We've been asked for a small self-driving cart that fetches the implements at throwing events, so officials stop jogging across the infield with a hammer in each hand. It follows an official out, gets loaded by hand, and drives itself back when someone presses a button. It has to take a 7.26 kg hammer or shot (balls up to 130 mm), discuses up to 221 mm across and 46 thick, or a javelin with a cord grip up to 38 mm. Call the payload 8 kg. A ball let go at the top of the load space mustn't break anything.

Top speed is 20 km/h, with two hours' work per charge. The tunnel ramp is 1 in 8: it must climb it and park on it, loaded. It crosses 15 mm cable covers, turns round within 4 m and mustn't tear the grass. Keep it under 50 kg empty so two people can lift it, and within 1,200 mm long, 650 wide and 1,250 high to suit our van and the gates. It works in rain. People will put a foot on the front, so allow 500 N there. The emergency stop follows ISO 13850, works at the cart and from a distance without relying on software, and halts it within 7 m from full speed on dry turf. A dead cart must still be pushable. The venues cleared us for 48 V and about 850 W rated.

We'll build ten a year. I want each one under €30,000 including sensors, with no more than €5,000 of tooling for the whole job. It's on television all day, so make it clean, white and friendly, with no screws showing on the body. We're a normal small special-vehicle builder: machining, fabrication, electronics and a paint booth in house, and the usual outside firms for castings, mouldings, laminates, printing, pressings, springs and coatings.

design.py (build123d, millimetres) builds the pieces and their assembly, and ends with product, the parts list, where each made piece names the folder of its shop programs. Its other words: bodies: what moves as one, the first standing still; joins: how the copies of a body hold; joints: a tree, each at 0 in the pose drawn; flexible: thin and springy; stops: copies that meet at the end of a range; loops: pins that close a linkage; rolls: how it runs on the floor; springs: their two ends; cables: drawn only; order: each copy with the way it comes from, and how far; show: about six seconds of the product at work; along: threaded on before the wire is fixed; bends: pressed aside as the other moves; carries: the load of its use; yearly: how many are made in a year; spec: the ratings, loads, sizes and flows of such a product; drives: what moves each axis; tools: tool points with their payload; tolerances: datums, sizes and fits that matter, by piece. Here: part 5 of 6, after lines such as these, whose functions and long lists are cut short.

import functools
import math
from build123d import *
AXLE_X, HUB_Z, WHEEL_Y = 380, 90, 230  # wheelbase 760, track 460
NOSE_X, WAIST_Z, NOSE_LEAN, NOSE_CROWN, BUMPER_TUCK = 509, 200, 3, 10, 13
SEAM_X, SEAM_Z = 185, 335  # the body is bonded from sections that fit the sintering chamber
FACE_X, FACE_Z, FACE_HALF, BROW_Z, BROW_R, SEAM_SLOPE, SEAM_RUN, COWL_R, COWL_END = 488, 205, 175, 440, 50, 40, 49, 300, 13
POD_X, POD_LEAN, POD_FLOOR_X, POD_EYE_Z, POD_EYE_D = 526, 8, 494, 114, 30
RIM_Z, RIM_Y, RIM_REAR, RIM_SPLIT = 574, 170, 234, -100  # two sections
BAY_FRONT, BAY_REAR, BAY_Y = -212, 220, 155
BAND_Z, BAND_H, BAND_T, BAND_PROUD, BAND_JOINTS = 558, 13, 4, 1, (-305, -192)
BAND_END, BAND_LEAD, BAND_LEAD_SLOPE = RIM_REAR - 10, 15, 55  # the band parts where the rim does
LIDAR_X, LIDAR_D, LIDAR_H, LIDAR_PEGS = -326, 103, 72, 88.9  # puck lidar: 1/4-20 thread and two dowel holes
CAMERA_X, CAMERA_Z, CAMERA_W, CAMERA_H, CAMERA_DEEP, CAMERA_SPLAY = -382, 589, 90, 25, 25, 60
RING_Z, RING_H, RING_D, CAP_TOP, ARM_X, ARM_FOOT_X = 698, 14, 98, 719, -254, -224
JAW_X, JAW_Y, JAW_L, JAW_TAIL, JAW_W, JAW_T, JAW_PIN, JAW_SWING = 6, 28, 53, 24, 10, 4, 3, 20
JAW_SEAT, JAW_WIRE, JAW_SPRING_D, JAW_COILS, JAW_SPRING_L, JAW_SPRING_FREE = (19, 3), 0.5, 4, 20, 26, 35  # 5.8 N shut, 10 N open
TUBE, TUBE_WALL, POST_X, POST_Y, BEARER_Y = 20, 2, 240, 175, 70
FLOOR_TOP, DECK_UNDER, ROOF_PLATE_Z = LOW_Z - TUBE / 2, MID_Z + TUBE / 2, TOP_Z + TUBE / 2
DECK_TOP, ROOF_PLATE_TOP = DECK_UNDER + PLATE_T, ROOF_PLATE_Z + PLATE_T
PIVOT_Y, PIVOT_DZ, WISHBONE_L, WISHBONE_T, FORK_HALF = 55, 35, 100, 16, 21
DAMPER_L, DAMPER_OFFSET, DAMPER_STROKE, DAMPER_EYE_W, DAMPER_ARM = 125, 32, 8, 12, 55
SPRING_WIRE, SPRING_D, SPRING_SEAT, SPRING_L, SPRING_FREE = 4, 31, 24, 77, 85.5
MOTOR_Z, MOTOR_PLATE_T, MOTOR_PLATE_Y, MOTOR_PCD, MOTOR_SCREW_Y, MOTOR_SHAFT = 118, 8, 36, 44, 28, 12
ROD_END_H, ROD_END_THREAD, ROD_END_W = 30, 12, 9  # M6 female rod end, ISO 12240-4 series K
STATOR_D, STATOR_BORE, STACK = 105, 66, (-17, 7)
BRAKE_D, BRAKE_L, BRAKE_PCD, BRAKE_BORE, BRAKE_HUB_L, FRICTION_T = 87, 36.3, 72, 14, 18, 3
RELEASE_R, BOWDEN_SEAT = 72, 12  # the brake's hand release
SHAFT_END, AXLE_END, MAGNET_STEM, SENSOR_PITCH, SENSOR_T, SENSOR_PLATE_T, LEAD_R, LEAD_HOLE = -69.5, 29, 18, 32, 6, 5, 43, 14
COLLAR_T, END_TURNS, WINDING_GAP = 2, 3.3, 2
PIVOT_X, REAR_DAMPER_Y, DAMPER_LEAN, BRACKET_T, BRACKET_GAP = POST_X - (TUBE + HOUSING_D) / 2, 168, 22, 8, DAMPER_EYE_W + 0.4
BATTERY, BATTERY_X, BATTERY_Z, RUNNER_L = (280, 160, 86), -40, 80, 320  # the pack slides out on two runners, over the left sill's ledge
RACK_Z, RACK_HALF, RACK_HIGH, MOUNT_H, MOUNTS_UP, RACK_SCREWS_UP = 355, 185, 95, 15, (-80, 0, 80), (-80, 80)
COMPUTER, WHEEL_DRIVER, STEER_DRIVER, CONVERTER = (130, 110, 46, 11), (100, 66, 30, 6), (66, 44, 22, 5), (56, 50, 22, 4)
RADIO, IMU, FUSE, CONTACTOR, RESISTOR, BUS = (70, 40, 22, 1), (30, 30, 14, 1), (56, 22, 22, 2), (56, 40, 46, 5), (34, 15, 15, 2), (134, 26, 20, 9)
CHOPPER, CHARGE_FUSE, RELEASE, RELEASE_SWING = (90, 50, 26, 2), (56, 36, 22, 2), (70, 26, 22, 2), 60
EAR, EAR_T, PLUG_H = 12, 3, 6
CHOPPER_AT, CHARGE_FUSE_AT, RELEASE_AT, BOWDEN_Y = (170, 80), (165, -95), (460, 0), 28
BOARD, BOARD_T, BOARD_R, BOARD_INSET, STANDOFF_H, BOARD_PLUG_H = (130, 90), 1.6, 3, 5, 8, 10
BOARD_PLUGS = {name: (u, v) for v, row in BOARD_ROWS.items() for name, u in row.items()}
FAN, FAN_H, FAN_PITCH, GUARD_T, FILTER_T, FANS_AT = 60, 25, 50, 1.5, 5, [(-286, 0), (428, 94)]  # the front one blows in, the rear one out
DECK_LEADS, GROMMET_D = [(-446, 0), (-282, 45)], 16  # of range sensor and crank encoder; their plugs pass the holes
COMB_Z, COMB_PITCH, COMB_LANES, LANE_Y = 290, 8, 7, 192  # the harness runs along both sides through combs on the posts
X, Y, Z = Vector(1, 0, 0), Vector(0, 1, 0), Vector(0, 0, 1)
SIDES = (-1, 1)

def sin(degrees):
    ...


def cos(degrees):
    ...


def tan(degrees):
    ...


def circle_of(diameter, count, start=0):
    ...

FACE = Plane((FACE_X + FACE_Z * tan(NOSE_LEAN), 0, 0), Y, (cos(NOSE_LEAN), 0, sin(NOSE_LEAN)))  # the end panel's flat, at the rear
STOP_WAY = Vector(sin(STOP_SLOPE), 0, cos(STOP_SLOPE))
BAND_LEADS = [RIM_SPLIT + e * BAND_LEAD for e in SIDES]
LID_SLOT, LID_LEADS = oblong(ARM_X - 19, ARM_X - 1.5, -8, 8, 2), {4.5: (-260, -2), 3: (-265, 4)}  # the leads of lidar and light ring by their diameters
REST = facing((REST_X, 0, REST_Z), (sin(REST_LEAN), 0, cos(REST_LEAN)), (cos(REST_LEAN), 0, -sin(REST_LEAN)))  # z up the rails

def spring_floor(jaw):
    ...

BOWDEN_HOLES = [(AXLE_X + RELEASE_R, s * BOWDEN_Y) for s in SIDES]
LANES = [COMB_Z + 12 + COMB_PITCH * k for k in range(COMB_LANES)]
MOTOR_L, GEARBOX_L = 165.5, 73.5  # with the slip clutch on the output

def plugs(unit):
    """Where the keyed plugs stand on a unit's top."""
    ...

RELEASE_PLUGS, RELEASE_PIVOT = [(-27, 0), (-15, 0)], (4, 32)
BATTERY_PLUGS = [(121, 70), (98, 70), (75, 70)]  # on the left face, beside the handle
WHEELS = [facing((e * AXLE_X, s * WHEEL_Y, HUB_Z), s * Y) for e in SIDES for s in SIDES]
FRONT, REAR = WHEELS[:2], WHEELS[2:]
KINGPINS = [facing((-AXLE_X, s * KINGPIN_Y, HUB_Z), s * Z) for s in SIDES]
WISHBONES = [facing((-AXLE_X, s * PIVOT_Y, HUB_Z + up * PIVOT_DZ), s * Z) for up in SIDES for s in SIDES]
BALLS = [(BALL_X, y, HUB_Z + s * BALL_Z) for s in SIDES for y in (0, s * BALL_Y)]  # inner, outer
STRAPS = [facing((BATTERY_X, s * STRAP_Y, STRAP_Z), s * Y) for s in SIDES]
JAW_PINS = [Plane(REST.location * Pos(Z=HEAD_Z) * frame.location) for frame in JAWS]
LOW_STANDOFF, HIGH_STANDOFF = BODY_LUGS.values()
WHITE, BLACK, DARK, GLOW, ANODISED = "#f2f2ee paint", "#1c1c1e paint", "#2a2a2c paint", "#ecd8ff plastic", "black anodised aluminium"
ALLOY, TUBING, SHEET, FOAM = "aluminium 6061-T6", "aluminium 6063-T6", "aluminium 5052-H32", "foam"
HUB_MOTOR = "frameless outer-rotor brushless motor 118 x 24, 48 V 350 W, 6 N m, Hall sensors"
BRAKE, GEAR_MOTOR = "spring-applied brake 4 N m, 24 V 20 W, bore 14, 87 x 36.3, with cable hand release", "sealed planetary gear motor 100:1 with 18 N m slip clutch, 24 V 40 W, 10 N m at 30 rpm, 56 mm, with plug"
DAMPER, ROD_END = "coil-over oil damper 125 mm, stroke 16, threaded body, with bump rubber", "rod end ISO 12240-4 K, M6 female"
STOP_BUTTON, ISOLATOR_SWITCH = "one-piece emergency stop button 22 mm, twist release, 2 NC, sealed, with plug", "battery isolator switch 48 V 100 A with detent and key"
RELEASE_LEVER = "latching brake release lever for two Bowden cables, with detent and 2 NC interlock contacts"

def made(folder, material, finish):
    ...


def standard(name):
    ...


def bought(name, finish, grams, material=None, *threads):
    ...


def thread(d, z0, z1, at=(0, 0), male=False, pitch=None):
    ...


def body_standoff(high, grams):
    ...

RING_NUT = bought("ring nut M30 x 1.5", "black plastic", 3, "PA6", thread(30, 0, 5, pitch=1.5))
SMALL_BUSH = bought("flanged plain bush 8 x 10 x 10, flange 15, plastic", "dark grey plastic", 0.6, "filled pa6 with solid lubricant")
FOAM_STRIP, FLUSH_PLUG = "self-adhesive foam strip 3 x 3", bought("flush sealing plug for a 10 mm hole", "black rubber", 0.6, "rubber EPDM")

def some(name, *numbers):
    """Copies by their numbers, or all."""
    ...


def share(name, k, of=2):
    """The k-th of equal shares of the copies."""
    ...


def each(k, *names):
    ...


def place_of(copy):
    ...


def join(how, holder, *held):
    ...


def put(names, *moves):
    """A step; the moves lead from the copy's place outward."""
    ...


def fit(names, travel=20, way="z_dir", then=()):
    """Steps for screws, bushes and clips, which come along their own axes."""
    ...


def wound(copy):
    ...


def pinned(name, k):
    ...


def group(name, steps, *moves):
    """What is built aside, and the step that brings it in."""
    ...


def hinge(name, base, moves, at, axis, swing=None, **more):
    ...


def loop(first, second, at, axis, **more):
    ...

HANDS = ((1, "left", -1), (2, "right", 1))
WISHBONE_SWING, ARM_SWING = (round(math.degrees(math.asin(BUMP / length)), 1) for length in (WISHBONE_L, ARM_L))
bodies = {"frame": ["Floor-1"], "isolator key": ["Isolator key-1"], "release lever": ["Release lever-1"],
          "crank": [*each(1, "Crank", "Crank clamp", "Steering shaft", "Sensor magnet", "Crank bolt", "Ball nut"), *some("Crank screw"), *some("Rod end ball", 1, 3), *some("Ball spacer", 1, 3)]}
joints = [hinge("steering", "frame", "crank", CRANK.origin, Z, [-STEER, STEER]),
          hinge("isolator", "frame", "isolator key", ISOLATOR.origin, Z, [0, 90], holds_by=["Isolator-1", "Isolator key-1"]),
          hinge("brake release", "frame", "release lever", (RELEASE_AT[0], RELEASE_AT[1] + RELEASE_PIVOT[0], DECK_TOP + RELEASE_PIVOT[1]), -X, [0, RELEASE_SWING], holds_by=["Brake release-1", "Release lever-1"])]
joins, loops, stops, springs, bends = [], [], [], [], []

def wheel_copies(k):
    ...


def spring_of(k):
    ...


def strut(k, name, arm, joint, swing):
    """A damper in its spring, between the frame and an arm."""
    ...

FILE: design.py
for k, hand, s in HANDS:
    lower, upper, carrier, knuckle, tie, front, arm, rear = (f"{hand} {part}" for part in ("lower wishbone", "upper wishbone", "carrier", "knuckle", "tie rod", "front wheel", "trailing arm", "rear wheel"))
    bodies.update({
        lower: [*each(k, "Wishbone", "Carrier pin", "Carrier pin clip", "Damper pin", "Damper pin clip"), *share("Wishbone bush", k, 4)],
        upper: [*each(k + 2, "Wishbone", "Carrier pin", "Carrier pin clip"), *share("Wishbone bush", k + 2, 4)],
        carrier: [*each(k, "Hub carrier", "Kingpin", "Kingpin clip"), *share("Carrier bush", k)],
        knuckle: [*each(k, "Knuckle", "Stub axle", "Front sleeve", "Axle washer", "Axle nut", "Knuckle bolt"), f"Ball nut-{k + 1}", *each(2 * k, "Rod end ball", "Ball spacer"), *share("Kingpin bush", k), *share("Inner ring", k, 4)],
        tie: [f"Tie rod-{k}", *share("Rod end", k), *share("Jam nut", k)],
        front: [f"Front hub-{k}", *share("Outer ring", k, 4), *wheel_copies(k)],
        arm: [*each(k, "Trailing arm", "Stator carrier", "Lead seal", "Stator", "Friction plate", "Brake", "Brake seal", "Sensor plate", "Arm pin", "Arm pin clip", "Arm spacer", "Pivot axle", "Pivot axle clip"),
              f"Angle sensor-{k + 1}", *share("Carrier screw", k), *share("Brake screw", k), *share("Sensor screw", k + 1, 3), *share("Outer ring", k + 2, 4)],
        rear: [*each(k, "Drive shaft", "Drive hub", "Rear sleeve", "Rotor ring", "Lip seal", "Brake rotor", "Brake circlip", "Bearing circlip"), *each(k + 2, "Axle washer", "Axle nut"), f"Sensor magnet-{k + 1}",
               *share("Key", k), *share("Inner ring", k + 2, 4), *wheel_copies(k + 2)]})
    joints += [
        hinge(f"{hand} front spring", "frame", lower, WISHBONES[k - 1].origin, s * X, [-WISHBONE_SWING, WISHBONE_SWING]),
        hinge(upper, "frame", upper, WISHBONES[k + 1].origin, s * X),
        hinge(carrier, lower, carrier, WISHBONES[k - 1].origin + s * WISHBONE_L * Y, s * X),
        hinge(f"{hand} kingpin", carrier, knuckle, KINGPINS[k - 1].origin, Z),
        {"name": tie, "type": "ball", "on": "crank", "moves": tie, "at": list(BALLS[2 * k - 2]), "axis": [0, 0, 1]},
        hinge(front, knuckle, front, FRONT[k - 1].origin, -Y),
        hinge(f"{hand} rear spring", "frame", arm, (PIVOT_X, REAR[k - 1].origin.Y, HUB_Z), -Y, [-ARM_SWING, ARM_SWING]),
        hinge(rear, arm, rear, REAR[k - 1].origin, -Y)]
    loops += [loop(upper, carrier, WISHBONES[k + 1].origin + s * WISHBONE_L * Y, X), loop(tie, knuckle, BALLS[2 * k - 1], Z, type="ball")]
    strut(k, f"{hand} front", lower, f"{hand} front spring", WISHBONE_SWING)
    strut(k + 2, f"{hand} rear", arm, f"{hand} rear spring", ARM_SWING)
    bodies[f"{hand} front damper"].append(f"Long spacer-{k}")
    bodies[f"{hand} front damper rod"].append(f"Short spacer-{k}")
    jaw, pivot = f"{hand} jaw", JAW_PINS[k - 1]
    bodies[jaw] = [f"Rest jaw-{k}"]
    joints.append(hinge(jaw, "frame", jaw, pivot.origin, -pivot.z_dir, [0, JAW_SWING]))
    stops += [{"joint": jaw, "at": end, "between": [f"Rest jaw-{k}", "Rest head-1"]} for end in (0, JAW_SWING)]
    springs.append({"copy": f"Jaw spring-{k}", "from": ["frame", list(spring_floor(pivot).origin)], "to": [jaw, list(pivot.from_local_coords(JAW_SEAT))]})
    joins += [
        # TIG welds of the frame
        *join("weld", f"Front post-{k}", *some("Cross tube", 1, 2, 3), *share("Rail", k)),
        *join("weld", f"Rear post-{k}", *some("Cross tube", 4, 5), "Clamp tube-1", *share("Rail", k), f"Pivot housing-{k}", f"Damper bracket-{2 * k}"),
        *join("weld", f"Bearer-{k}", *some("Cross tube", 2, 5), *some("Bridge")), *join("weld", "Cross tube-2", f"Horn-{k}"),
        *join("weld", f"Upright-{k}", *some("Cross tube", 4, 5), f"Pivot housing-{k}"), *join("weld", "Cross tube-5", f"Damper bracket-{2 * k - 1}", f"Horn-{k + 2}"),
        *join("press", f"Hub carrier-{k}", *share("Carrier bush", k)), *join("press", f"Knuckle-{k}", *share("Kingpin bush", k)), *join("glue", f"Knuckle-{k}", f"Stub axle-{k}"),
        *join("glue", f"Damper body-{k}", f"Long spacer-{k}"), *join("glue", f"Damper rod-{k}", f"Short spacer-{k}"),
        *join("press", f"Front hub-{k}", *share("Outer ring", k, 4)), *join("press", f"Stator carrier-{k}", *share("Outer ring", k + 2, 4), f"Lead seal-{k}"),
        *join("press", f"Trailing arm-{k}", *each(k, "Pivot axle", "Arm pin")), *join("press", f"Pivot housing-{k}", *share("Arm bush", k)), *join("press", f"Brake-{k}", f"Brake seal-{k}"),
        *join("glue", f"Stator carrier-{k}", f"Stator-{k}"), *join("glue", f"Drum-{k + 2}", f"Rotor ring-{k}"), *join("press", f"Drum-{k + 2}", f"Lip seal-{k}"),
        *(pair for end in "AB" for pair in (*join("glue", f"Fender {end}-{k}", f"Shoulder {end}-{k}", f"Sill-{k}"), *join("glue", f"Shoulder {end}-{k}", f"Roof rail-{k}"))),
        *join("glue", f"Fender A-{k}", f"Fender B-{3 - k}"), *join("glue", ("Front cowl-1", "Rear cowl-1")[k - 1], f"Shoulder A-{k}", f"Shoulder B-{3 - k}"),
        *join("glue", f"Chin-{k}", f"Pod-{k}"), *join("glue", f"Battery strap-{k}", f"Strap pad-{k}"), *join("glue", f"Bridge-{k}", f"Slide pad-{k}"),
        *join("press", f"Battery runner-{k}", *share("Runner insert", k)), *join("glue", "Rest head-1", f"Jaw pin-{k}"), *join("weld", "Rest hoop-1", f"Rung-{k}")]


def section_at(copy):
    """The section of the white body that a copy lies in."""
    x, y, z = place_of(copy).origin
    return f"{'Shoulder' if z > SEAM_Z else 'Fender'} {'A' if x * y > 0 else 'B'}-{1 + (y > 0)}"


def panel_at(copy):
    x, y, _ = place_of(copy).origin
    return f"Side panel-{1 + (y > 0)}" if abs(y) > FACE_HALF else "Rear panel-1" if x > 0 else "Front panel-1"


def tube_at(copy):
    """The tube of the frame that a rivet nut sits in."""
    names = ["Horn"] if abs(place_of(copy).origin.X) > POST_X + TUBE else ["Front post", "Rear post", "Cross tube", "Clamp tube", "Rail", "Bearer"]
    tubes = [tube for name in names for tube in some(name)]
    return min(tubes, key=lambda tube: (place_of(copy).origin - place_of(tube).origin).cross(place_of(tube).z_dir).length)


RIVET_NUTS, LAYERS = [*some("Rivet nut"), *some("Small rivet nut"), *some("Spacer nut")], [*some("Impact pad"), *some("Cradle")]
FLOOR_NUTS = [*some("Clinch nut"), *some("Sensor nut"), *some("Floor unit nut")]
joins += [[copy, tube_at(copy), "crimp"] for copy in RIVET_NUTS]  # each is upset behind the tube's wall

for k in range(1, len(WHEELS) + 1):
    joins += [*join("press", f"Wishbone-{k}", *share("Wishbone bush", k, 4)), *join("press", f"Drum-{k}", f"Tyre-{k}"), *join("snap", f"Drum-{k}", f"Wheel cover-{k}"),
              *join("glue", section_at(f"Arch liner-{k}"), f"Arch liner-{k}")]
for magnet, striker in zip(some("Magnet"), some("Striker")):
    joins += [[magnet, section_at(magnet), "glue"], [striker, panel_at(striker), "glue"], [striker, magnet, "magnet"]]
joins += [
    *join("weld", "Tub-1", "Tub front-1", "Tub back-1", "Drain-1"),  # hot-gas welds
    *join("press", "Tip cup-1", "Tip insert-1"), *join("rests", "Battery shield-1", "Impact pad-1"), *([upper, lower, "glue"] for lower, upper in zip(LAYERS, LAYERS[1:])),
    *join("weld", "Rest hoop-1", "Head plate-1"), *join("glue", "Front panel-1", "Pull-1"), *join("glue", "Rear panel-1", "Pull-2"), *join("glue", "Rear cowl-1", "Deck seal-1"),
    *join("press", "Motor plate-1", *some("Motor plate dowel")), *join("press", "Turret lid-1", *some("Lid plug"), "Lid seal-1"), *join("press", "Charge socket-1", "Socket cap-1"),
    *join("glue", "Rim nose-1", "Light band-1", "Nose seal-1"), *join("glue", "Rim tail-1", *some("Tail band"), "Tail seal-1"), *join("glue", "Plinth-1", "Plinth seal-1"),
    *join("press", "Rim nose-1", *some("Rim plug")), *join("press", "Rear deck-1", *some("Deck plug")), *join("glue", "Lidar cap-1", "Light ring-1"), *join("press", "Floor-1", *FLOOR_NUTS),
    *join("press", "Front deck-1", *share("Apron nut", 1)), *join("press", "Turret plate-1", *some("Turret nut")), *join("press", "Tail plate-1", *some("Leg nut")),
    *join("press", "Power deck-1", *some("Deck unit nut"), *share("Apron nut", 2)), *join("press", "Power rack-1", *some("Power unit nut")), *join("press", "Data rack-1", *some("Data unit nut")),
    # The brass inserts are melted in with a hot tip
    *(pair for holder, name in (("Rim nose", "Lid"), ("Lidar cap", "Cap"), ("Antenna post", "Post"), ("Rest clamp", "Clamp"), ("Rest head", "Head"))
      for pair in join("press", holder + "-1", *some(name + " insert")))]


def strut_steps(k):
    return [put(each(k, "Damper body", "Damper rod", "Bump rubber")), *fit(spring_of(k), DAMPER_L), *fit(f"Spring collar-{k}", 40)]


def tyre_steps(k, out):
    return [put(f"Tyre-{k}", out * 60), put(f"Wheel cover-{k}", out * 30)]


def front_corner_steps(k, hand, s):
    out, top = s * Y, 3 * k
    wishbone = [group(f"wishbone {n}", [put(f"Wishbone-{n}"), *fit(share("Wishbone bush", n, 4), 12)], out * 150) for n in (k, k + 2)]
    hub = [put(f"Front hub-{k}"), put(each(2 * k - 1, "Outer ring", "Inner ring"), -out * 20), put(f"Front sleeve-{k}", out * 40), put(each(2 * k, "Outer ring", "Inner ring"), out * 20)]
    upright = [put(f"Hub carrier-{k}"), *fit(share("Carrier bush", k), 12),
               *group(f"{hand} knuckle", [put(f"Knuckle-{k}"), *fit(share("Kingpin bush", k), 12), put(f"Stub axle-{k}", out * 40)], out * 60), *pinned("Kingpin", k),
               *group(f"{hand} hub", hub, out * 60), *fit(f"Axle washer-{k}"), *fit(f"Axle nut-{k}")]
    rod = [put(f"Tie rod-{k}"), *fit(share("Jam nut", k), -25), *(put(each(n, "Rod end", "Rod end ball"), place_of(f"Rod end-{n}").x_dir * -20) for n in (2 * k - 1, 2 * k))]
    return [*wishbone[0], *pinned("Bulkhead pin", top - 2), *group(f"strut {k}", [*strut_steps(k), *fit(each(k, "Long spacer", "Short spacer"), -45)], Z * 200), *pinned("Damper pin", k),
            *pinned("Bulkhead pin", top), *wishbone[1], *pinned("Bulkhead pin", top - 1),
            *group(f"{hand} upright", upright, out * 90), *pinned("Carrier pin", k), *pinned("Carrier pin", k + 2),
            put(share("Ball spacer", k), X * 30), *group(f"{hand} tie rod", rod, X * 30), *fit(f"Knuckle bolt-{k}", 32), *fit(f"Ball nut-{k + 1}", 14),
            put(f"Drum-{k}", out * 70), *fit(share("Drum screw", k, 4)), *tyre_steps(k, out)]


def rear_corner_steps(k, hand, s):
    out, n = s * Y, k + 2
    rotor = [put(f"Drive shaft-{k}"), put(f"Key-{2 * k - 1}", X * 10), put(f"Drive hub-{k}", out * 40), *fit(f"Axle washer-{n}"), *fit(f"Axle nut-{n}"),
             *group(f"{hand} drum", [put(f"Drum-{n}"), put(f"Rotor ring-{k}", -out * 60)], out * 70), *fit(share("Drum screw", n, 4))]
    arm = [put(f"Trailing arm-{k}"), *fit(f"Pivot axle-{k}", 120), *fit(f"Arm pin-{k}", 60), *fit(f"Arm spacer-{k}", -40)]
    drive = [put(f"Stator carrier-{k}"), put(each(2 * n - 1, "Outer ring", "Inner ring"), -out * 20), put(f"Rear sleeve-{k}", out * 50), put(each(2 * n, "Outer ring", "Inner ring"), out * 30),
             put(f"Stator-{k}", out * 40), put(f"Lead seal-{k}", -out * 20), *group(f"{hand} rotor", rotor, out * 90), {"put": [f"Bearing circlip-{k}"], "in_place": "opened"}, put(f"Lip seal-{k}", -out * 50),
             *group(f"{hand} arm", arm, -out * 60), *fit(share("Carrier screw", k), 25), put(f"Friction plate-{k}", -out * 50), put(f"Brake seal-{k}", -out * 50), put(f"Key-{2 * k}", X * 10, -out * 40),
             put(each(k, "Brake", "Brake rotor"), -out * 60), {"put": [f"Brake circlip-{k}"], "in_place": "opened"}, *fit(f"Sensor magnet-{k + 1}", 30),
             put(f"Sensor plate-{k}", -out * 20), *fit(share("Brake screw", k), 60), put(f"Angle sensor-{k + 1}", -out * 20), *fit(share("Sensor screw", k + 1, 3))]
    return [*fit(share("Arm bush", k)), *group(f"strut {n}", strut_steps(n), X * 260), *pinned("Bracket pin", k), *group(f"{hand} drive", drive, out * 140),
            *fit(each(k, "Pivot axle clip", "Arm pin clip"), 24, "x_dir"), *tyre_steps(n, out)]


def body_half_steps(k, s):
    front, rear = (group(f"corner {end}{k}", [put(f"Fender {end}-{k}"), put(f"Shoulder {end}-{k}", Z * 30)], *moves) for end, moves in zip("AB"[::-s], ([], [X * 30])))
    return [*front, put(each(k, "Sill", "Roof rail"), X * 30), *rear, *(put(f"Arch liner-{n}", -s * Y * 45, inward * 30, -Z * 220) for n, inward in ((k, X), (k + 2, -X))),
            *fit([copy for copy in some("Magnet") if section_at(copy).endswith(str(k))], 12)]


def strap_steps(k, screws):
    return [*group(f"strap {k}", [put(f"Battery strap-{k}"), *fit(f"Strap pad-{k}", -20)], STRAPS[k - 1].z_dir * 200), *fit(some(screws))]


def panel_steps(panel, way, *more):
    return group(panel.lower()[:-2] + panel[-1], [put(panel), *fit([copy for copy in some("Striker") if panel_at(copy) == panel], -10), *more], way * 70)


def with_inserts(holder, inserts, *moves):
    return group(holder.lower().replace("-", " "), [put(holder), *fit(inserts, 30)], *moves)


def rack_steps(rack, units, out):
    return [put(f"{rack} rack-1"), *fit(some(f"{rack} unit nut")), put(units, out * 30), *fit(some(f"{rack} unit screw"))]


def fan_steps(k):
    return [put(f"Fan-{k}", Z * 30), put(f"Fan guard-{k}", Z * 20), *fit(share("Fan screw", k), 45), put(f"Fan filter-{k}", -Z * 20), *fit(share("Fan nut", k))]


# Every screw that has no nylon-insert nut goes in with medium thread locker.
order = [
    put("Front post-1"), put(some("Cross tube", 1, 2, 3), Y * 30), put("Front post-2", Y * 30), put([*some("Rail"), *some("Bearer")], X * 30), put(some("Bridge"), Z * 30), put(some("Rear post"), X * 30),
    put([*some("Cross tube", 4, 5), "Clamp tube-1"], X * 30), put([*some("Upright"), *some("Damper bracket")], X * 30), put(share("Horn", 2), X * 30),
    put([*share("Horn", 1), *some("Pivot housing")], -X * 30), *fit(RIVET_NUTS, 15), *fit(some("Cable comb")), *fit([*some("Comb screw"), *some("Low standoff"), *some("High standoff")]), put(some("Slide pad"), -Z * 30),
    *group("floor", [put("Floor-1"), *fit(FLOOR_NUTS), *(step for k in (1, 2) for step in with_inserts(f"Battery runner-{k}", share("Runner insert", k), Z * 30)), *fit(some("Runner screw"), 50),
                     *strap_steps(2, "Strap screw"), put(each(1, "Brake chopper", "Charge fuse"), Z * 30), *fit(some("Floor unit screw"))], -Z * 120), *fit(some("Floor screw")),
    put("Angle sensor-1", Z * 30), *fit(share("Sensor screw", 1, 3)),
    *group("steering", [put("Motor plate-1"), *fit(some("Motor plate dowel")), put(each(1, "Steering motor", "Steering shaft"), Z * 40), *fit(some("Motor screw")), put("Crank-1", -Z * 30), put("Crank clamp-1", -X * 20), *fit(some("Crank screw"), 25),
                        *fit("Sensor magnet-1"), put("Bulkhead-1", -X * 30), put("Bulkhead-2", X * 50), *fit(some("Motor plate screw"))], Z * 200), *fit(some("Foot screw")),
    *(step for hand in HANDS for step in front_corner_steps(*hand)), *fit("Crank bolt-1", 42), put("Ball nut-1", -Z * 12, Y * 90),
    *(step for hand in HANDS for step in rear_corner_steps(*hand)),
    *group("front deck", [put("Front deck-1"), *fit(share("Apron nut", 1)), put(some("Lead grommet"), Z * 15), *fan_steps(1), put(some("Roof support"), Z * 30), put(share("Deck pillar", 1), -Z * 30),
                          *fit(some("Pillar screw", 5, 6, 9, 10))], Z * 117, -X * 260),
    *group("power deck", [put("Power deck-1"), *fit([*some("Deck unit nut"), *share("Apron nut", 2)]), {"put": ["Grommet-1"], "in_place": "opened"}, *fan_steps(2),
                          put(share("Deck pillar", 2), -Z * 30), *fit(some("Pillar screw", 7, 8)),
                          put([*each(1, "Fuse", "Precharge resistor", "Distribution block"), *some("Contactor")], Z * 30), put(each(1, "Brake release", "Release lever"), Z * 30), *fit(some("Deck unit screw"))], Z * 14, X * 260),
    *fit(some("Deck screw", 1, 2), 30, then=[-X * 280]), *fit(some("Deck screw", 3, 4), 90, then=[X * 280]), *fit([*some("Horn screw"), *some("Pillar screw", 1, 2, 3, 4)]),
    put([*some("Apron A"), *some("Apron B")], Z * 80), *fit(some("Apron screw")), *fit(some("Rubber mount"), 14),
    *group("data rack", [*rack_steps("Data", each(1, "Computer", "Steering driver", "Radio stop", "Inertial unit"), -X),
                         *fit(some("Standoff")), put("Control board-1", -X * 20), put("Board hood-1", -X * 30), *fit(some("Board screw"), 25)], Z * 250),
    *group("power rack", rack_steps("Power", [*some("Wheel driver"), *each(1, "Converter 24 V", "Converter 12 V", "Converter 5 V")], X), X * 20, Z * 250), *fit([*some("Mount screw"), *some("Rack screw")]),
    *with_inserts("Turret plate-1", some("Turret nut"), Z * 30), *with_inserts("Tail plate-1", some("Leg nut"), Z * 30), *fit([*some("Deck screw", 5, 6, 7, 8), *some("Pillar screw", 11, 12)]),
    *group("tub", [put("Tub-1"), put("Tub front-1", -X * 20), put("Tub back-1", X * 20), put("Drain-1", -Z * 20)], Z * 330), put("Battery shield-1", Z * 350), *fit(some("Tub screw")),
    *with_inserts("Tip cup-1", "Tip insert-1", Z * 350), *fit(some("Rest screw", 1, 2)),
    *group("foam", [put(LAYERS[0]), *(put(layer, Z * 30) for layer in LAYERS[1:])], Z * 350), *with_inserts("Rest clamp-1", some("Clamp insert"), Z * 70), *fit(some("Rest screw", 3, 4)),
    # The twelve sections are bonded, filled and painted as one shell; the cowls are bonded in, and it is lowered over the chassis
    *group("body", [*body_half_steps(1, -1), *group("right half", body_half_steps(2, 1), Y * 30), put(each(1, "Front cowl", "Rear cowl"), Z * 80), put("Deck seal-1", Z * 20),
                    put(each(1, "Stop button", "Stop head"), STOP_WAY * 50), *fit("Panel nut-3", 50)], Z * 560), *fit(some("Body screw"), 50),
    *(step for k, fitting, e in ((1, "Range sensor-1", -1), (2, "Charge socket-1", 1))
      for step in group(f"chin {k}", [put(f"Chin-{k}"), *group(f"pod {k}", [put(f"Pod-{k}"), put(fitting, e * X * 70), *fit(f"Pod nut-{k}", 30)], e * X * 70)],
                        e * X * 90)), *fit(some("Chin screw"), 105), *fit("Socket cap-1", 50),
    *group("plinth", [put("Plinth-1"), wound("Plinth seal-1"), put("Ground sensor-1", -X * 30), *fit(some("Ground sensor screw"))], Z * 60),
    *group("rear deck", [put("Rear deck-1"), put(each(1, "Isolator", "Isolator key"), Z * 60), *fit("Isolator nut-1", 60),
                         *group("post", [put("Antenna post-1"), *fit(some("Post insert"), 12), put("Antenna-1", Z * 20), *fit(some("Antenna screw"))], Z * 30), *fit(some("Post screw"))], Z * 80),
    *fit(some("Leg screw"), 70), *fit(some("Deck plug")),
    # Each section of the rim keeps its own lengths of light band; their plugs lie behind the side panels
    *group("rim tail", [put("Rim tail-1"), put("Tail seal-1", -Z * 80), *(put(f"Tail band-{k}", s * Y * 10) for k, _, s in HANDS)], Z * 110),
    *group("rim nose", [put("Rim nose-1"), *fit(some("Lid insert"), 12), put("Nose seal-1", -Z * 80), wound("Light band-1")], Z * 90), *fit(some("Turret screw"), 90), *fit(some("Rim plug")), *fit(some("Rim screw")),
    # Four screws from above hold lid and housing: cameras, plugs and lidar are reached without touching rim or band
    *group("cameras", [put("Camera housing-1"), {"put": some("Camera seal"), "in_place": "opened"}, *(put(each(k, "Camera", "Camera glass"), place_of(f"Camera-{k}").z_dir * 35) for k in (1, 2, 3)),
                       *fit(some("Tripod screw", 1, 2, 3)), put(each(1, "Return button", "Reset button"), X * 40), put(some("Panel nut", 1, 2), -X * 30, Z * 50)], Z * 30),
    *group("lidar", [put("Turret lid-1"), put("Lid seal-1", Z * 20), put(each(1, "Lidar", "Lidar window"), Z * 20), *fit("Tripod screw-4"),
                     *group("cap", [put("Lidar cap-1"), *fit(some("Cap insert"), 12), wound("Light ring-1")], Z * 90), *fit(some("Cap screw"))], Z * 30), *fit(some("Lid screw"), 55), *fit(some("Lid plug")),
    *group("rest", [put("Rest hoop-1"), put(some("Rung"), REST.x_dir * 20), put("Head plate-1", REST.z_dir * 20),
                    *group("head", [put("Rest head-1"), *fit(some("Head insert"), 12), *fit(some("Jaw spring"), 50), *fit(some("Rest jaw"), 55, "y_dir"), *fit(some("Jaw pin"))],
                           REST.z_dir * 20), *fit(some("Head screw"))], REST.z_dir * 450), *fit(some("Clamp screw"), 14),
    put("Battery-1", -Y * 360), *strap_steps(1, "Thumb screw"), *panel_steps("Side panel-1", -Y), *panel_steps("Side panel-2", Y), *panel_steps("Front panel-1", Vector(-cos(NOSE_LEAN), 0, sin(NOSE_LEAN)), *fit("Pull-1")),
    *panel_steps("Rear panel-1", FACE.z_dir, *fit("Pull-2"))]


# ---------------------------------------------------------------- harness

BEND, BOWDEN_BEND = 3.2, 12  # radius, in diameters
RED, BLUE, ORANGE, GREY, YELLOW, INK = (f"{colour} rubber" for colour in ("red", "blue", "orange", "grey", "yellow", "black"))
UNITS = {"Fuse": FUSE, "Contactor": CONTACTOR, "Precharge resistor": RESISTOR, "Distribution block": BUS, "Wheel driver": WHEEL_DRIVER, "Computer": COMPUTER, "Steering driver": STEER_DRIVER,
         "Radio stop": RADIO, "Inertial unit": IMU, "Brake chopper": CHOPPER, "Charge fuse": CHARGE_FUSE, **{f"Converter {volts} V": CONVERTER for volts in (5, 12, 24)}}
to = dict


def terminal(copy, at, way=Z):
    """A place on a copy, and the way that a lead leaves it."""
    frame = place_of(copy)
    return frame.from_local_coords(at), frame.from_local_coords(way) - frame.origin


def plug(name, k, copy=1):
    return terminal(f"{name}-{copy}", (*plugs(UNITS[name])[k], UNITS[name][2] + PLUG_H))


def port(name):
    return terminal("Control board-1", (*BOARD_PLUGS[name], BOARD_T + BOARD_PLUG_H))


def bus(k):
    return plug("Distribution block", k)


def pole(k):
    x, z = BATTERY_PLUGS[k]
    return terminal("Battery-1", (x, -BATTERY[1] / 2 - 10, z), -Y)


def interlock(k):
    return terminal("Brake release-1", (*RELEASE_PLUGS[k], RELEASE[2] + PLUG_H))


def stud(s):
    return terminal("Isolator-1", (0, 8 * s, -47), -Z)


def lane(s, k):
    return to(y=s * LANE_Y, z=LANES[k])


def route(start, end, first, *moves):
    """A lead's corners: straight out of its terminal to the first move's place, on by each move, and straight into the other terminal."""
    (at, out), (goal, back), ((axis, value),) = start, end, first.items()
    spots = [at, at + out * ((value - getattr(at, axis.upper())) / getattr(out, axis.upper()))]
    for move in moves:
        spots.append(Vector(*(move.get(axis, now) for axis, now in zip("xyz", spots[-1]))))
    last = goal + back * (spots[-1] - goal).dot(back)
    return [*spots, *([last] if (last - spots[-1]).length > 1 else []), goal]


def lead(d, finish, start, end, *moves, arm=None, bend=BEND):
    """A cable with a round bend at each corner. One that starts on a trailing arm flexes on its run forward to the pivot."""
    spots = route(start, end, *moves)
    through = [[arm or "frame", spots[0], start[1]]]
    for before, at, after in zip(spots, spots[1:], spots[2:]):
        come, go = (at - before).normalized(), (after - at).normalized()
        half, body = come.get_angle(go) / 2, arm if arm and at.X > AXLE_X and at.Z < DECK_UNDER and abs(at.Y) > BOWDEN_Y + 1 else "frame"
        if half > 0.5:
            run, rise = bend * d * tan(half), bend * d * (1 / cos(half) - 1)
            through += [[body, at - come * run, come], [body, at + (go - come).normalized() * rise, (come + go).normalized()], [body, at + go * run, go]]
    through.append(["frame", spots[-1], -end[1]])
    return {"d": d, "finish": finish, "through": [[body, list(at), list(way)] for body, at, way in through]}


def bowden(k, hand, s):
    seat, (x, y) = terminal(f"Brake-{k}", (RELEASE_R, 0, BRAKE_L + BOWDEN_SEAT)), BOWDEN_HOLES[k - 1]
    return lead(5, INK, seat, (Vector(x, y, DECK_TOP), -Z), to(y=s * BOWDEN_Y), arm=f"{hand} trailing arm", bend=BOWDEN_BEND)


def phases(k):
    return terminal(f"Stator-{k}", (LEAD_R, 0, STACK[0] - END_TURNS), -Z)


def coil(k):
    return terminal(f"Brake-{k}", (33, 0, BRAKE_L))


def encoder(k):
    return terminal(f"Angle sensor-{k}", (8, 0, SENSOR_T))


def camera_plug(k, u=0):
    return terminal(f"Camera-{k}", (u, 0, -CAMERA_DEEP), -Z)


def fan_lead(k):
    return terminal(f"Fan-{k}", (-FAN / 2, 0, 12), -X)


def band_link(s):
    """From the nose's band down past the roof's edge, through a plug behind the side panel, and up to the tail's."""
    way, back, down = Vector(0, -s * cos(BAND_LEAD_SLOPE), -sin(BAND_LEAD_SLOPE)), RIM_Y + BAND_PROUD - BAND_T, BAY_Y + 5.5
    start, end = ((Vector(x, s * back, BAND_Z + BAND_H / 2), way) for x in BAND_LEADS)
    knee, loop_y = BAND_Z + BAND_H / 2 - (back - down) * tan(BAND_LEAD_SLOPE), s * LANE_Y
    return lead(2.5, GREY, start, end, to(y=s * down), to(z=537), to(y=loop_y, z=515), to(x=BAND_LEADS[1]), to(y=s * down, z=537), to(z=knee))


# Rails
#   48 V 60 A: battery, 60 A fuse, isolator, distribution block (6 mm2); from there the converters, fused at 7.5 A. All drives at their peak and the converters take 50 A.
#   Charging, 10 A: the capped socket reaches the pack's charging port through a 15 A fuse and an ideal diode (2 x 1.5 mm2), so that socket and lead are dead unless a charger feeds them.
#     The two lose 1 W, which warms their finned case by 10 K.
#   48 V switched: contactors A and B in series; the precharge unit bridges B alone, for 2 s at the controller's word, and has a thermal fuse. It feeds each wheel driver (2 x 2.5 mm2, fused at 25 A)
#     and the steering driver (2 x 0.75 mm2, 7.5 A). The brake chopper holds it at 56 V when the pack is full or cut off: a stop from 20 km/h gives it 830 J.
#     If the chopper sticks on (1.5 kW, 8 K/s), its thermal switch opens SAFE within 10 s and stays open until it is reset by hand; behind that, its thermal fuse opens the resistor's own circuit.
#   24 V 5 A, converter: control board, which makes its own 5 V and 3.3 V, switches contactor coils, precharge relay and brakes and feeds the radio stop and the wheel drivers' logic.
#   12 V 8 A, converter: rear fan and computer, which feeds the front fan, the lidar and, at 5 V, the other sensors.
#   5 V 8 A, converter: light band and light ring, through a fuse on the control board; the nose's band feeds both tail bands.
# Drives
#   Each hub motor (8.5 A, 21 A peak; 3 x 1 mm2 and Hall wires) and its encoder: its own wheel driver. Each brake (24 V 0.83 A to open, then held at 12 V): control board.
#   Steering motor (3 A, 4.5 A peak) and crank encoder: steering driver, set to give 24 V at most. CAN: computer, control board, steering driver, right and left wheel driver.
# Stop, category 1, wired: neither computer, controller nor CAN has a part in it
#   Stop button and brake release lie in series in two channels, each on a test pulse of its own from the radio stop's safety relay. Either channel, or the radio, opens RUN A and RUN B at once.
#   These go straight to the safe stop inputs of both wheel drivers, which then ignore CAN, brake at 2.7 m/s2 (5.7 m and 2.1 s from 20 km/h) and switch their torque off; the steering stays live.
#   Each driver's safety module watches the ramp on its encoder. Their monitor contacts, in series, hold the relay's delay (SLOWING): if a wheel isn't slowing after 0.2 s, or else after 2.5 s,
#   SAFE opens and drops both contactors and the spring brakes.
#   The relay closes again only on a press of the reset button, which is fed through the mirror contacts of both contactors: a welded contactor bars the restart.
#   The lever behind the rear panel frees both brakes through two Bowden cables, to push a dead robot. With the side panels off, it is lifted by the frame's posts.
# Sensors
#   Three cameras, lidar, ground sensor, range sensor, inertial unit and antenna: computer. Return button, reset button, light band and light ring: control board.
# Supplies cross from rear to front along the left side, CAN, stop circuit and antenna along the right; the leads of each brake and each driver's stop keep to their own side.
cables = [
    lead(6, RED, pole(0), plug("Fuse", 1), to(y=-112), to(x=160), to(x=215, y=-40), to(x=290), to(z=244), to(x=340)),
    lead(6, RED, stud(-1), plug("Fuse", 0), to(z=296)),
    lead(6, RED, stud(1), bus(4), to(z=244), to(x=350)),
    lead(6, INK, pole(1), bus(2), to(y=-122), to(x=130), to(x=185, z=132), to(y=6), to(x=290), to(z=241)),
    lead(6, RED, bus(3), plug("Contactor", 4, 2), to(z=241), to(x=318), to(z=284)),
    lead(6, RED, plug("Contactor", 0, 2), plug("Contactor", 4), to(z=266)),
    lead(6, RED, plug("Contactor", 0), bus(0), to(z=272)),
    lead(4, RED, plug("Precharge resistor", 0), plug("Contactor", 1), to(z=259)),
    lead(6, ORANGE, plug("Brake chopper", 0), bus(1), to(z=150), to(x=215, y=-8), to(x=275), to(z=241)),
    lead(5, INK, terminal("Charge socket-1", (0, 0, -26), -Z), plug("Charge fuse", 1), to(x=205), to(x=167, y=-45)),
    lead(5, INK, plug("Charge fuse", 0), pole(2), to(z=105), to(x=110, y=-134, z=150), to(x=35)),
    lead(7, ORANGE, bus(5), plug("Wheel driver", 5), to(z=267)),
    lead(7, ORANGE, bus(7), plug("Wheel driver", 0, 2), to(z=257)),
    lead(5, ORANGE, bus(6), plug("Steering driver", 4), to(z=245), to(x=330, y=30, z=302), to(x=290, y=0), lane(-1, 0), to(x=-313)),
    lead(5, RED, bus(8), plug("Converter 12 V", 3), to(z=371)),
    lead(5, RED, plug("Converter 12 V", 0), plug("Converter 5 V", 3), to(x=298)),
    lead(5, RED, plug("Converter 5 V", 0), plug("Converter 24 V", 3), to(x=298)),
    lead(4, RED, plug("Converter 24 V", 0), port("24 V"), to(x=303), to(z=328), lane(-1, 2), to(x=-311)),
    lead(5, RED, plug("Converter 12 V", 1), plug("Computer", 1), to(x=298), to(z=352), lane(-1, 3), to(x=-290), to(y=-21), to(x=-338)),
    lead(5, RED, plug("Converter 5 V", 1), port("5 V"), to(x=298), to(z=352), lane(-1, 4), to(x=-305), to(y=-155)),
    lead(6, ORANGE, phases(1), plug("Wheel driver", 4, 1), to(y=-190), to(x=430, z=129), to(y=-100), to(x=290), to(y=-53), to(z=211), to(x=324, z=235), arm="left trailing arm"),
    lead(4, BLUE, coil(1), port("left brake"), to(y=-111), to(x=281), to(y=-54), to(z=262), to(x=360), lane(-1, 1), to(x=-302), arm="left trailing arm"),
    lead(3, GREY, encoder(2), plug("Wheel driver", 3, 1), to(y=-118), to(x=279), to(y=-61, z=180), to(z=232), to(x=323), arm="left trailing arm"),
    lead(6, ORANGE, phases(2), plug("Wheel driver", 1, 2), to(y=190), to(x=430, z=129), to(y=100), to(x=290), to(y=55), to(z=239), to(x=331), arm="right trailing arm"),
    lead(4, BLUE, coil(2), port("right brake"), to(y=111), to(x=280), to(y=63), to(z=201), lane(1, 1), to(x=-275), to(x=-303, y=-45), arm="right trailing arm"),
    lead(3, GREY, encoder(3), plug("Wheel driver", 2, 2), to(y=118), to(x=268), to(y=60), to(z=250), to(x=316), arm="right trailing arm"),
    *(bowden(*hand) for hand in HANDS),
    lead(5, ORANGE, terminal("Steering motor-1", (0, 0, -MOTOR_L - PLUG_H), -Z), plug("Steering driver", 3), to(z=307), to(y=-80)),
    lead(3, GREY, encoder(1), plug("Steering driver", 2), to(z=61), to(x=DECK_LEADS[1][0]), to(y=DECK_LEADS[1][1]), to(z=272), to(y=-40), to(x=-307)),
    lead(4, YELLOW, terminal("Stop button-1", (0, 0, -40), -Z), interlock(0), to(z=425), to(x=460, y=-27, z=330)),
    lead(4, YELLOW, interlock(1), port("stop"), to(z=LANES[3]), to(x=315), lane(1, 3), to(x=-321), to(y=176, z=348)),
    lead(5, YELLOW, plug("Radio stop", 0), port("radio"), to(x=-320), to(y=50, z=304), to(x=-305, y=-20, z=314), to(y=-53, z=320)),
    lead(4, YELLOW, plug("Wheel driver", 0), port("left drive"), to(x=320), to(z=LANES[5]), lane(-1, 5), to(x=-330), to(y=-110, z=394)),
    lead(4, YELLOW, plug("Wheel driver", 5, 2), port("right drive"), to(x=330), to(z=LANES[5]), lane(1, 5), to(x=-360), to(z=394)),
    lead(3, YELLOW, plug("Brake chopper", 1), port("chopper"), to(z=150), to(y=LANE_Y + 8), to(z=LANES[6]), to(x=150, y=LANE_Y), to(x=-354), to(z=376)),
    lead(3, YELLOW, terminal("Reset button-1", (0, 0, -30), -Z), port("reset"), to(x=-292), to(y=10), to(z=470), to(x=-340, y=-72, z=440)),
    lead(4, BLUE, plug("Contactor", 2, 2), port("coils"), to(z=292), to(x=305), lane(1, 2), to(x=-311), to(y=-86)),
    lead(3, BLUE, plug("Contactor", 1, 2), plug("Contactor", 3), to(z=278)),
    lead(3, BLUE, plug("Contactor", 2), plug("Precharge resistor", 1), to(z=257)),
    lead(4, GREY, plug("Computer", 3), port("CAN in"), to(x=-336), to(z=393), to(x=-330, z=408)),
    lead(4, GREY, port("CAN out"), plug("Steering driver", 1), to(x=-310), to(y=-93.4, z=408)),
    lead(4, GREY, plug("Wheel driver", 4, 2), plug("Steering driver", 0), to(x=303), to(y=148, z=302), lane(1, 0), to(x=-285), to(x=-310, y=-60)),
    lead(4, GREY, plug("Wheel driver", 3, 2), plug("Wheel driver", 2), to(x=345), to(y=25, z=300)),
    lead(3.5, INK, camera_plug(1), plug("Computer", 6), to(x=-304), to(z=439), to(x=-336, y=43.9)),
    lead(3.5, INK, camera_plug(2, -25), plug("Computer", 7), to(y=-16), to(z=340), to(x=-334)),
    lead(3.5, INK, camera_plug(3, 25), plug("Computer", 4), to(y=16), to(z=446), to(x=-335), to(y=61)),
    lead(4.5, INK, terminal("Lidar-1", (LIDAR_D / 2, LID_LEADS[4.5][1], 11), X), plug("Computer", 5), to(x=LID_LEADS[4.5][0]), to(z=545), to(x=-284, z=515), to(z=442), to(x=-337, y=55)),
    lead(3, INK, terminal("Ground sensor-1", (0, 0, 0), -Z), plug("Computer", 8), to(x=-321), to(z=385), to(x=-331, y=21.7)),
    lead(3, INK, terminal("Range sensor-1", (0, 0, -26), -Z), plug("Computer", 9), to(x=DECK_LEADS[0][0]), to(z=291), to(x=-333, y=10.6)),
    lead(3, INK, plug("Inertial unit", 0), plug("Computer", 2), to(x=-331), to(y=32)),
    lead(3, INK, terminal("Antenna-1", (0, 0, 0), -Z), plug("Computer", 0), to(z=334), lane(1, 4), to(x=-346), to(y=111)),
    lead(3, GREY, terminal("Return button-1", (0, 0, -30), -Z), port("button"), to(x=-292), to(y=-10), to(z=440), to(x=-300, y=-68)),
    lead(4, GREY, terminal("Light band-1", (-392, 0, BAND_Z + BAND_H / 2), X), port("band"), to(x=-313), to(z=460), to(y=-23, z=435)),
    *(band_link(s) for s in SIDES),
    lead(3, GREY, terminal("Light ring-1", (RING_D / 2, LID_LEADS[3][1], RING_H / 2), X), port("ring"), to(x=LID_LEADS[3][0]), to(z=560), to(x=-276, y=14, z=540), to(z=448), to(y=-62), to(x=-299)),
    lead(2.5, INK, fan_lead(1), plug("Computer", 10), to(x=-346), to(x=-352, z=334)),
    lead(2.5, INK, fan_lead(2), plug("Converter 12 V", 2), to(x=371)),
]

product = {
    "name": "Autonomous field support delivery robot",
    "yearly": 10,
    "pieces": {
        "Front post": made("front_post", TUBING, DARK),
        "Rear post": made("rear_post", TUBING, DARK),
        "Cross tube": made("cross_tube", TUBING, DARK),
        "Clamp tube": made("clamp_tube", TUBING, DARK),
        "Rail": made("rail", TUBING, DARK),
        "Bearer": made("bearer", TUBING, DARK),
        "Bridge": made("bridge", TUBING, DARK),
        "Horn": made("horn", TUBING, DARK),
        "Upright": made("upright", TUBING, DARK),
        "Pivot housing": made("pivot_housing", ALLOY, DARK),
        "Damper bracket": made("damper_bracket", ALLOY, DARK),
        "Rivet nut": bought("countersunk blind rivet nut M5, sheet 1.5 to 3.5", "zinc steel", 1.8, "zinc steel", thread(5, -4, -12)),
        "Small rivet nut": bought("countersunk blind rivet nut M4, sheet 1.5 to 3.5", "zinc steel", 1.3, "zinc steel", thread(4, -4, -11)),
        "Spacer nut": bought("blind rivet nut M5 with a 2 mm spacer head, sheet 1.5 to 3.5", "zinc steel", 3, "zinc steel", thread(5, -4, -12)),
        "Cable comb": made("cable_comb", "PA12", BLACK),
        "Comb screw": standard("ISO7380 M5x16"),
        "Floor": made("floor", SHEET, ANODISED),
        "Clinch nut": {"bought": "CLINCH M5"},
        "Sensor nut": {"bought": "CLINCH M3"},
        "Floor screw": standard("ISO7380 M5x12"),
        "Foot screw": standard("ISO7380 M5x12"),
        "Battery runner": made("battery_runner", "PA12", BLACK),
        "Runner screw": standard("ISO7380 M5x10"),
        "Runner insert": {"bought": "INSERT M5x8"},
        "Slide pad": bought("self-adhesive felt strip 20 x 4", "dark grey felt", 2, "felt"),
        "Battery": bought("sealed lithium-ion pack 48 V 20 Ah, 13 x 4 cells of 5 Ah, 60 A, with handle, protection board and thermistor", "black plastic", 6100),
        "Strap pad": bought("self-adhesive foam strip 20 x 3", "dark grey foam", 2, "foam"),
        "Battery strap": made("battery_strap", SHEET, "aluminium"),
        "Strap screw": standard("ISO7380 M5x10"),
        "Thumb screw": bought("knurled thumb screw M5 x 10, with collar, head 20 x 11.5", "stainless steel", 15, "stainless steel 303", thread(5, 0, -10, male=True)),
        "Brake chopper": bought("sealed brake chopper 56 V with 1.5 ohm resistor, 60 W, 2 kW for 2 s, with thermal fuse 150 C and latching thermal switch 90 C, 24 V 5 A", "aluminium", 230),
        "Charge fuse": bought("sealed finned holder with 15 A 58 V fuse and ideal diode 20 A, 5 milliohm", "aluminium", 70),
        "Floor unit nut": {"bought": "CLINCH M4"},
        "Floor unit screw": standard("ISO7380 M4x8"),
        "Bulkhead": made("bulkhead", ALLOY, ANODISED),
        "Motor plate": made("motor_plate", ALLOY, ANODISED),
        "Motor plate dowel": {"bought": "ISO2338 4x16"},
        "Motor plate screw": standard("ISO4762 M4x16"),
        "Steering motor": bought(GEAR_MOTOR, "steel", 1820, "steel and zinc", *(thread(5, 0, -10, at) for at in circle_of(MOTOR_PCD, 4, 45))),
        "Steering shaft": bought(GEAR_MOTOR, "steel", 35, "steel C45"),
        "Motor screw": standard("ISO4762 M5x16"),
        "Crank": made("crank", ALLOY, ANODISED),
        "Crank clamp": made("crank_clamp", "structural steel S355", "zinc steel"),
        "Crank screw": standard("ISO4762 M5x20"),
        "Sensor magnet": bought("encoder magnet on an M5 stem", "brass", 15, "brass", thread(5, 0, -6, male=True)),
        "Angle sensor": bought("sealed on-axis magnetic encoder 14 bit absolute, 5 V", "blue plastic", 12),
        "Sensor screw": standard("ISO4762 M3x10"),
        "Wishbone": made("wishbone", ALLOY, ANODISED),
        "Wishbone bush": SMALL_BUSH,
        "Hub carrier": made("hub_carrier", ALLOY, ANODISED),
        "Carrier bush": SMALL_BUSH,
        "Knuckle": made("knuckle", ALLOY, ANODISED),
        "Kingpin bush": SMALL_BUSH,
        "Bulkhead pin": made("bulkhead_pin", "stainless steel 303", "stainless steel"),
        "Carrier pin": made("carrier_pin", "stainless steel 303", "stainless steel"),
        "Damper pin": made("damper_pin", "stainless steel 303", "stainless steel"),
        "Kingpin": made("kingpin", "stainless steel 303", "stainless steel"),
        "Arm pin": made("arm_pin", "alloy steel 42CrMo4", "blackened steel"),
        "Bracket pin": made("bracket_pin", "stainless steel 303", "stainless steel"),
        "Bulkhead pin clip": {"bought": "DIN6799 6"},
        "Carrier pin clip": {"bought": "DIN6799 6"},
        "Damper pin clip": {"bought": "DIN6799 6"},
        "Kingpin clip": {"bought": "DIN6799 6"},
        "Arm pin clip": {"bought": "DIN6799 9"},
        "Bracket pin clip": {"bought": "DIN6799 9"},
        "Damper body": bought(DAMPER, "aluminium", 63, "aluminium", thread(22, SPRING_SEAT + SPRING_L - 8, DAMPER_L - 16, male=True, pitch=1)),
        "Damper rod": bought(DAMPER, "chrome", 55, "steel"),
        "Spring": made("spring", "spring steel", "red paint"),
        "Rear spring": made("rear_spring", "spring steel", "blue paint"),
        "Spring collar": bought("preload collar M22 x 1 for a coil-over damper", "aluminium", 7, "aluminium", thread(22, 0, 6, pitch=1)),
        "Bump rubber": bought(DAMPER, "black rubber", 4, "rubber NBR"),
        "Long spacer": made("long_spacer", "phosphor bronze", "bronze"),
        "Short spacer": made("short_spacer", "phosphor bronze", "bronze"),
        "Arm spacer": made("arm_spacer", "acetal (POM)", "white plastic"),
        "Tie rod": made("tie_rod", "stainless steel 303", "stainless steel"),
        "Rod end": bought(ROD_END, "zinc steel", 20, "zinc steel", {"male": False, "d": 6, "pitch": 1, "from": [ROD_END_H, 0, 0], "to": [ROD_END_H - ROD_END_THREAD, 0, 0]}),
        "Rod end ball": bought(ROD_END, "chrome", 5, "bearing steel"),
        "Jam nut": standard("ISO4035 M6"),
        "Ball spacer": made("ball_spacer", "stainless steel 303", "stainless steel"),
        "Crank bolt": standard("ISO4762 M6x40"),
        "Knuckle bolt": standard("ISO4762 M6x30"),
        "Ball nut": standard("ISO7040 M6"),
        "Stub axle": made("stub_axle", "alloy steel 42CrMo4", "blackened steel"),
        "Front hub": made("front_hub", ALLOY, ANODISED),
        "Front sleeve": made("front_sleeve", "stainless steel 303", "stainless steel"),
        "Inner ring": {"bought": "BEARING 6202"},
        "Outer ring": {"bought": "BEARING 6202"},
        "Axle washer": bought("hardened thick washer 10.5 x 20 x 3", "blackened steel", 5, "steel C45"),
        "Axle nut": standard("ISO7040 M10"),
        "Drum": made("drum", ALLOY, ANODISED),
        "Drum screw": standard("ISO10642 M4x10"),
        "Tyre": bought("solid block-tread tyre 180 x 50, stretch fit on a 125 mm rim", "black rubber", 520, "rubber NR"),
        "Wheel cover": made("wheel_cover", "PA12", BLACK),
        "Pivot axle": made("pivot_axle", "alloy steel 42CrMo4", "chrome"),
        "Pivot axle clip": {"bought": "DIN6799 12"},
        "Trailing arm": made("trailing_arm", ALLOY, ANODISED),
        "Arm bush": bought("flanged plain bush 16 x 18 x 17, flange 24, plastic", "dark grey plastic", 1.7, "filled pa6 with solid lubricant"),
        "Stator carrier": made("stator_carrier", ALLOY, ANODISED),
        "Carrier screw": standard("ISO4762 M5x20"),
        "Lead seal": bought("split sealing bush for a 6 mm cable in a 14 mm hole", "black rubber", 1, "rubber EPDM"),
        "Stator": bought(HUB_MOTOR, "copper", 880, "electrical steel and copper"),
        "Rotor ring": bought(HUB_MOTOR, "steel", 390, "steel and NdFeB magnets"),
        "Lip seal": bought("rotary lip seal 106 x 120 x 4, NBR, made to size", "black rubber", 11, "rubber NBR"),
        "Drive shaft": made("drive_shaft", "alloy steel 42CrMo4", "blackened steel"),
        "Bearing circlip": bought("shaft circlip DIN 471 15 x 1, groove 14.3 x 1.1", "blackened spring steel", 0.7, "spring steel"),
        "Rear sleeve": made("rear_sleeve", "stainless steel 303", "stainless steel"),

        "Key": bought("parallel key DIN6885 A 5 x 5 x 16, steel C45", "steel", 3, "steel C45"),
        "Drive hub": made("drive_hub", "aluminium 7075-T6", "aluminium"),
        "Friction plate": made("friction_plate", "stainless steel 420", "stainless steel"),
        "Brake": bought(BRAKE, "zinc steel", 880, "mild steel S235"),
        "Brake rotor": bought(BRAKE, "dark grey paint", 80, "steel hub, aluminium disc with linings"),
        "Brake seal": bought("cover ring for an 87 mm spring-applied brake", "black rubber", 6, "rubber NBR"),
        "Brake circlip": bought("shaft circlip DIN 471 14 x 1, groove 13.4 x 1.1", "blackened spring steel", 0.65, "spring steel"),
        "Sensor plate": made("sensor_plate", SHEET, "aluminium"),
        "Brake screw": standard("ISO4762 M4x55"),
        "Front deck": made("front_deck", SHEET, ANODISED),
        "Power deck": made("power_deck", SHEET, ANODISED),
        "Grommet": bought("split brush grommet 40 x 140 for 3 mm sheet", "black rubber", 12, "rubber EPDM"),
        "Deck pillar": made("deck_pillar", ALLOY, ANODISED),
        "Roof support": made("roof_support", ALLOY, ANODISED),
        "Deck screw": standard("ISO7380 M5x12"),
        "Horn screw": standard("ISO7380 M5x12"),
        "Pillar screw": standard("ISO7380 M5x12"),
        "Lead grommet": bought("split grommet for a 3 mm cable in a 16 mm hole, 3 mm sheet", "black rubber", 2, "rubber EPDM"),
        "Apron A": made("apron_a", "PA12", BLACK),
        "Apron B": made("apron_b", "PA12", BLACK),
        "Apron nut": {"bought": "CLINCH M4"},
        "Apron screw": standard("ISO7380 M4x8"),
        "Fan": bought("axial fan 12 V 2 W, 60 mm", "black plastic", 64),
        "Fan guard": bought("finger guard for a 60 mm fan", "black plastic", 4, "PA6"),
        "Fan screw": standard("ISO4762 M4x40"),
        "Fan filter": bought("filter holder 60 mm with a snap-in mat", "black plastic", 9, "PA6"),
        "Fan nut": standard("ISO10511 M4"),
        "Fuse": bought("sealed fuse holder with 60 A 58 V fuse", "black plastic", 45),
        "Contactor": bought("sealed DC contactor 48 V 80 A with mirror contact, coil 24 V 3 W", "black plastic", 170),
        "Precharge resistor": bought("sealed precharge unit 100 ohm 25 W with relay and thermal fuse", "brass", 25),
        "Distribution block": bought("covered distribution block 80 V 80 A: switched, unswitched and minus rails, with 25 A and 7.5 A fuses in its branches", "grey plastic", 130),
        "Brake release": bought(RELEASE_LEVER, "black plastic", 70, "PA6"),
        "Release lever": bought(RELEASE_LEVER, "red plastic", 20, "PA6"),
        "Deck unit nut": {"bought": "CLINCH M4"},
        "Deck unit screw": standard("ISO7380 M4x8"),
        "Power rack": made("power_rack", SHEET, "aluminium"),
        "Power unit nut": {"bought": "CLINCH M4"},
        "Wheel driver": bought("brushless servo driver 48 V, 15 A, 30 A peak, CAN, with two-channel safe stop inputs (SS1 with ramp monitor, STO) and a monitor contact", DARK, 260),
        "Converter 24 V": bought("DC converter 48 V to 24 V 5 A", "aluminium", 130),
        "Converter 5 V": bought("DC converter 48 V to 5 V 8 A", "aluminium", 110),
        "Converter 12 V": bought("DC converter 48 V to 12 V 8 A", "aluminium", 120),
        "Power unit screw": standard("ISO7380 M4x8"),
        "Rack screw": standard("ISO7380 M4x12"),
        "Mount screw": standard("ISO7380 M4x8"),
        "Rubber mount": bought("anti-vibration mount 15 x 15, M4 stud and tapped hole", "black rubber", 8, None, thread(4, 0, -10, male=True), thread(4, MOUNT_H, MOUNT_H - 6)),
        "Data rack": made("data_rack", SHEET, "aluminium"),
        "Data unit nut": {"bought": "CLINCH M4"},
        "Computer": bought("embedded computer 12 V 40 W with USB 3, powered Ethernet, CAN and satellite receiver", DARK, 900),
        "Steering driver": bought("DC servo driver 20 to 60 V, 5 A, 10 A peak, CAN", DARK, 80),
        "Radio stop": bought("two-channel radio stop receiver and safety relay 24 V with test pulses, reset and feedback inputs, contacts 6 A: two at once, two delayed 2.5 s with a cancel input", "yellow plastic", 110),
        "Inertial unit": bought("inertial unit, nine axes, USB", "orange plastic", 20),
        "Data unit screw": standard("ISO7380 M4x8"),
        "Standoff": bought("male and female standoff M3 x 8", "nickel", 2, "brass", thread(3, 0, -6, male=True), thread(3, STANDOFF_H, STANDOFF_H - 6)),
        "Control board": made("control_board", "FR4", "green plastic"),
        "Board hood": made("board_hood", "PA12", BLACK),
        "Board screw": standard("ISO4762 M3x20"),
        "Turret plate": made("turret_plate", SHEET, ANODISED),
        "Turret nut": {"bought": "CLINCH M5"},
        "Tail plate": made("tail_plate", SHEET, ANODISED),
        "Leg nut": {"bought": "CLINCH M4"},
        "Tub": made("tub", "PP", "black plastic"),
        "Tub front": made("tub_front", "PP", "black plastic"),
        "Tub back": made("tub_back", "PP", "black plastic"),
        "Drain": made("drain", "PP", "black plastic"),
        "Battery shield": made("battery_shield", ALLOY, ANODISED),
        "Tub screw": standard("ISO7380 M5x16"),
        "Impact pad": made("impact_pad", FOAM, "black foam"),
        "Cradle": made("cradle", FOAM, "black foam"),
        "Tip cup": made("tip_cup", "PA12", BLACK),
        "Tip insert": made("tip_insert", "stainless steel 303", "stainless steel"),
        "Rest screw": standard("ISO7380 M5x20"),
        "Fender A": made("fender_a", "PA12", WHITE),
        "Fender B": made("fender_b", "PA12", WHITE),
        "Shoulder A": made("shoulder_a", "PA12", WHITE),
        "Shoulder B": made("shoulder_b", "PA12", WHITE),
        "Roof rail": made("roof_rail", "PA12", WHITE),
        "Sill": made("sill", "PA12", WHITE),
        "Arch liner": made("arch_liner", "PA12", BLACK),
        "Low standoff": body_standoff(LOW_STANDOFF, 13),
        "High standoff": body_standoff(HIGH_STANDOFF, 8),
        "Body screw": standard("ISO7380 M5x12"),
        "Magnet": {"bought": "MAGNET 12x3"},
        "Striker": made("striker", "steel DC01", "zinc steel"),
        "Side panel": made("side_panel", "ABS", BLACK),
        "Front panel": made("front_panel", "ABS", BLACK),
        "Pull": made("pull", "PA12", BLACK),
        "Rear panel": made("front_panel", "ABS", BLACK),
        "Stop button": bought(STOP_BUTTON, "yellow plastic", 40, "PA6", thread(22, 0, -16, male=True, pitch=1)),
        "Stop head": bought(STOP_BUTTON, "red plastic", 14, "PA6"),
        "Panel nut": bought("panel nut M22 x 1", "nickel", 5, "brass", thread(22, 0, 3, pitch=1)),
        "Front cowl": made("front_cowl", "PA12", BLACK),
        "Rear cowl": made("rear_cowl", "PA12", BLACK),
        "Deck seal": bought(FOAM_STRIP, "dark grey foam", 1, "foam"),
        "Chin": made("chin", "PA12", BLACK),
        "Chin screw": standard("ISO4762 M5x100"),
        "Pod": made("pod", "PA12", WHITE),
        "Range sensor": bought("ultrasonic range sensor M30 x 1.5, 5 V", "black plastic", 35, "PA6", thread(POD_EYE_D, 0, -26, male=True, pitch=1.5)),
        "Charge socket": bought("sealed charging socket M30 x 1.5, 60 V 16 A, touch-proof", "black plastic", 30, "PA6", thread(POD_EYE_D, 0, -26, male=True, pitch=1.5)),
        "Socket cap": bought("sealing cap for a charging socket M30", "black rubber", 4, "rubber EPDM"),
        "Pod nut": RING_NUT,
        "Rim nose": made("rim_nose", "PA12", BLACK),
        "Rim tail": made("rim_tail", "PA12", BLACK),
        "Nose seal": bought(FOAM_STRIP, "dark grey foam", 1.8, "foam"),
        "Tail seal": bought(FOAM_STRIP, "dark grey foam", 2.4, "foam"),
        "Rim screw": standard("ISO7380 M5x20"),
        "Light band": {**bought("addressable LED strip 5 V 6.5 W in opal silicone, 13 x 4, self-adhesive, with three plugs", GLOW, 46, "silicone"), "flexible": True},
        "Tail band": {**bought("addressable LED strip 5 V 2.8 W in opal silicone, 13 x 4, self-adhesive, with plug", GLOW, 19.5, "silicone"), "flexible": True},
        "Plinth": made("plinth", "PA12", BLACK),
        "Plinth seal": bought(FOAM_STRIP, "dark grey foam", 1, "foam"),
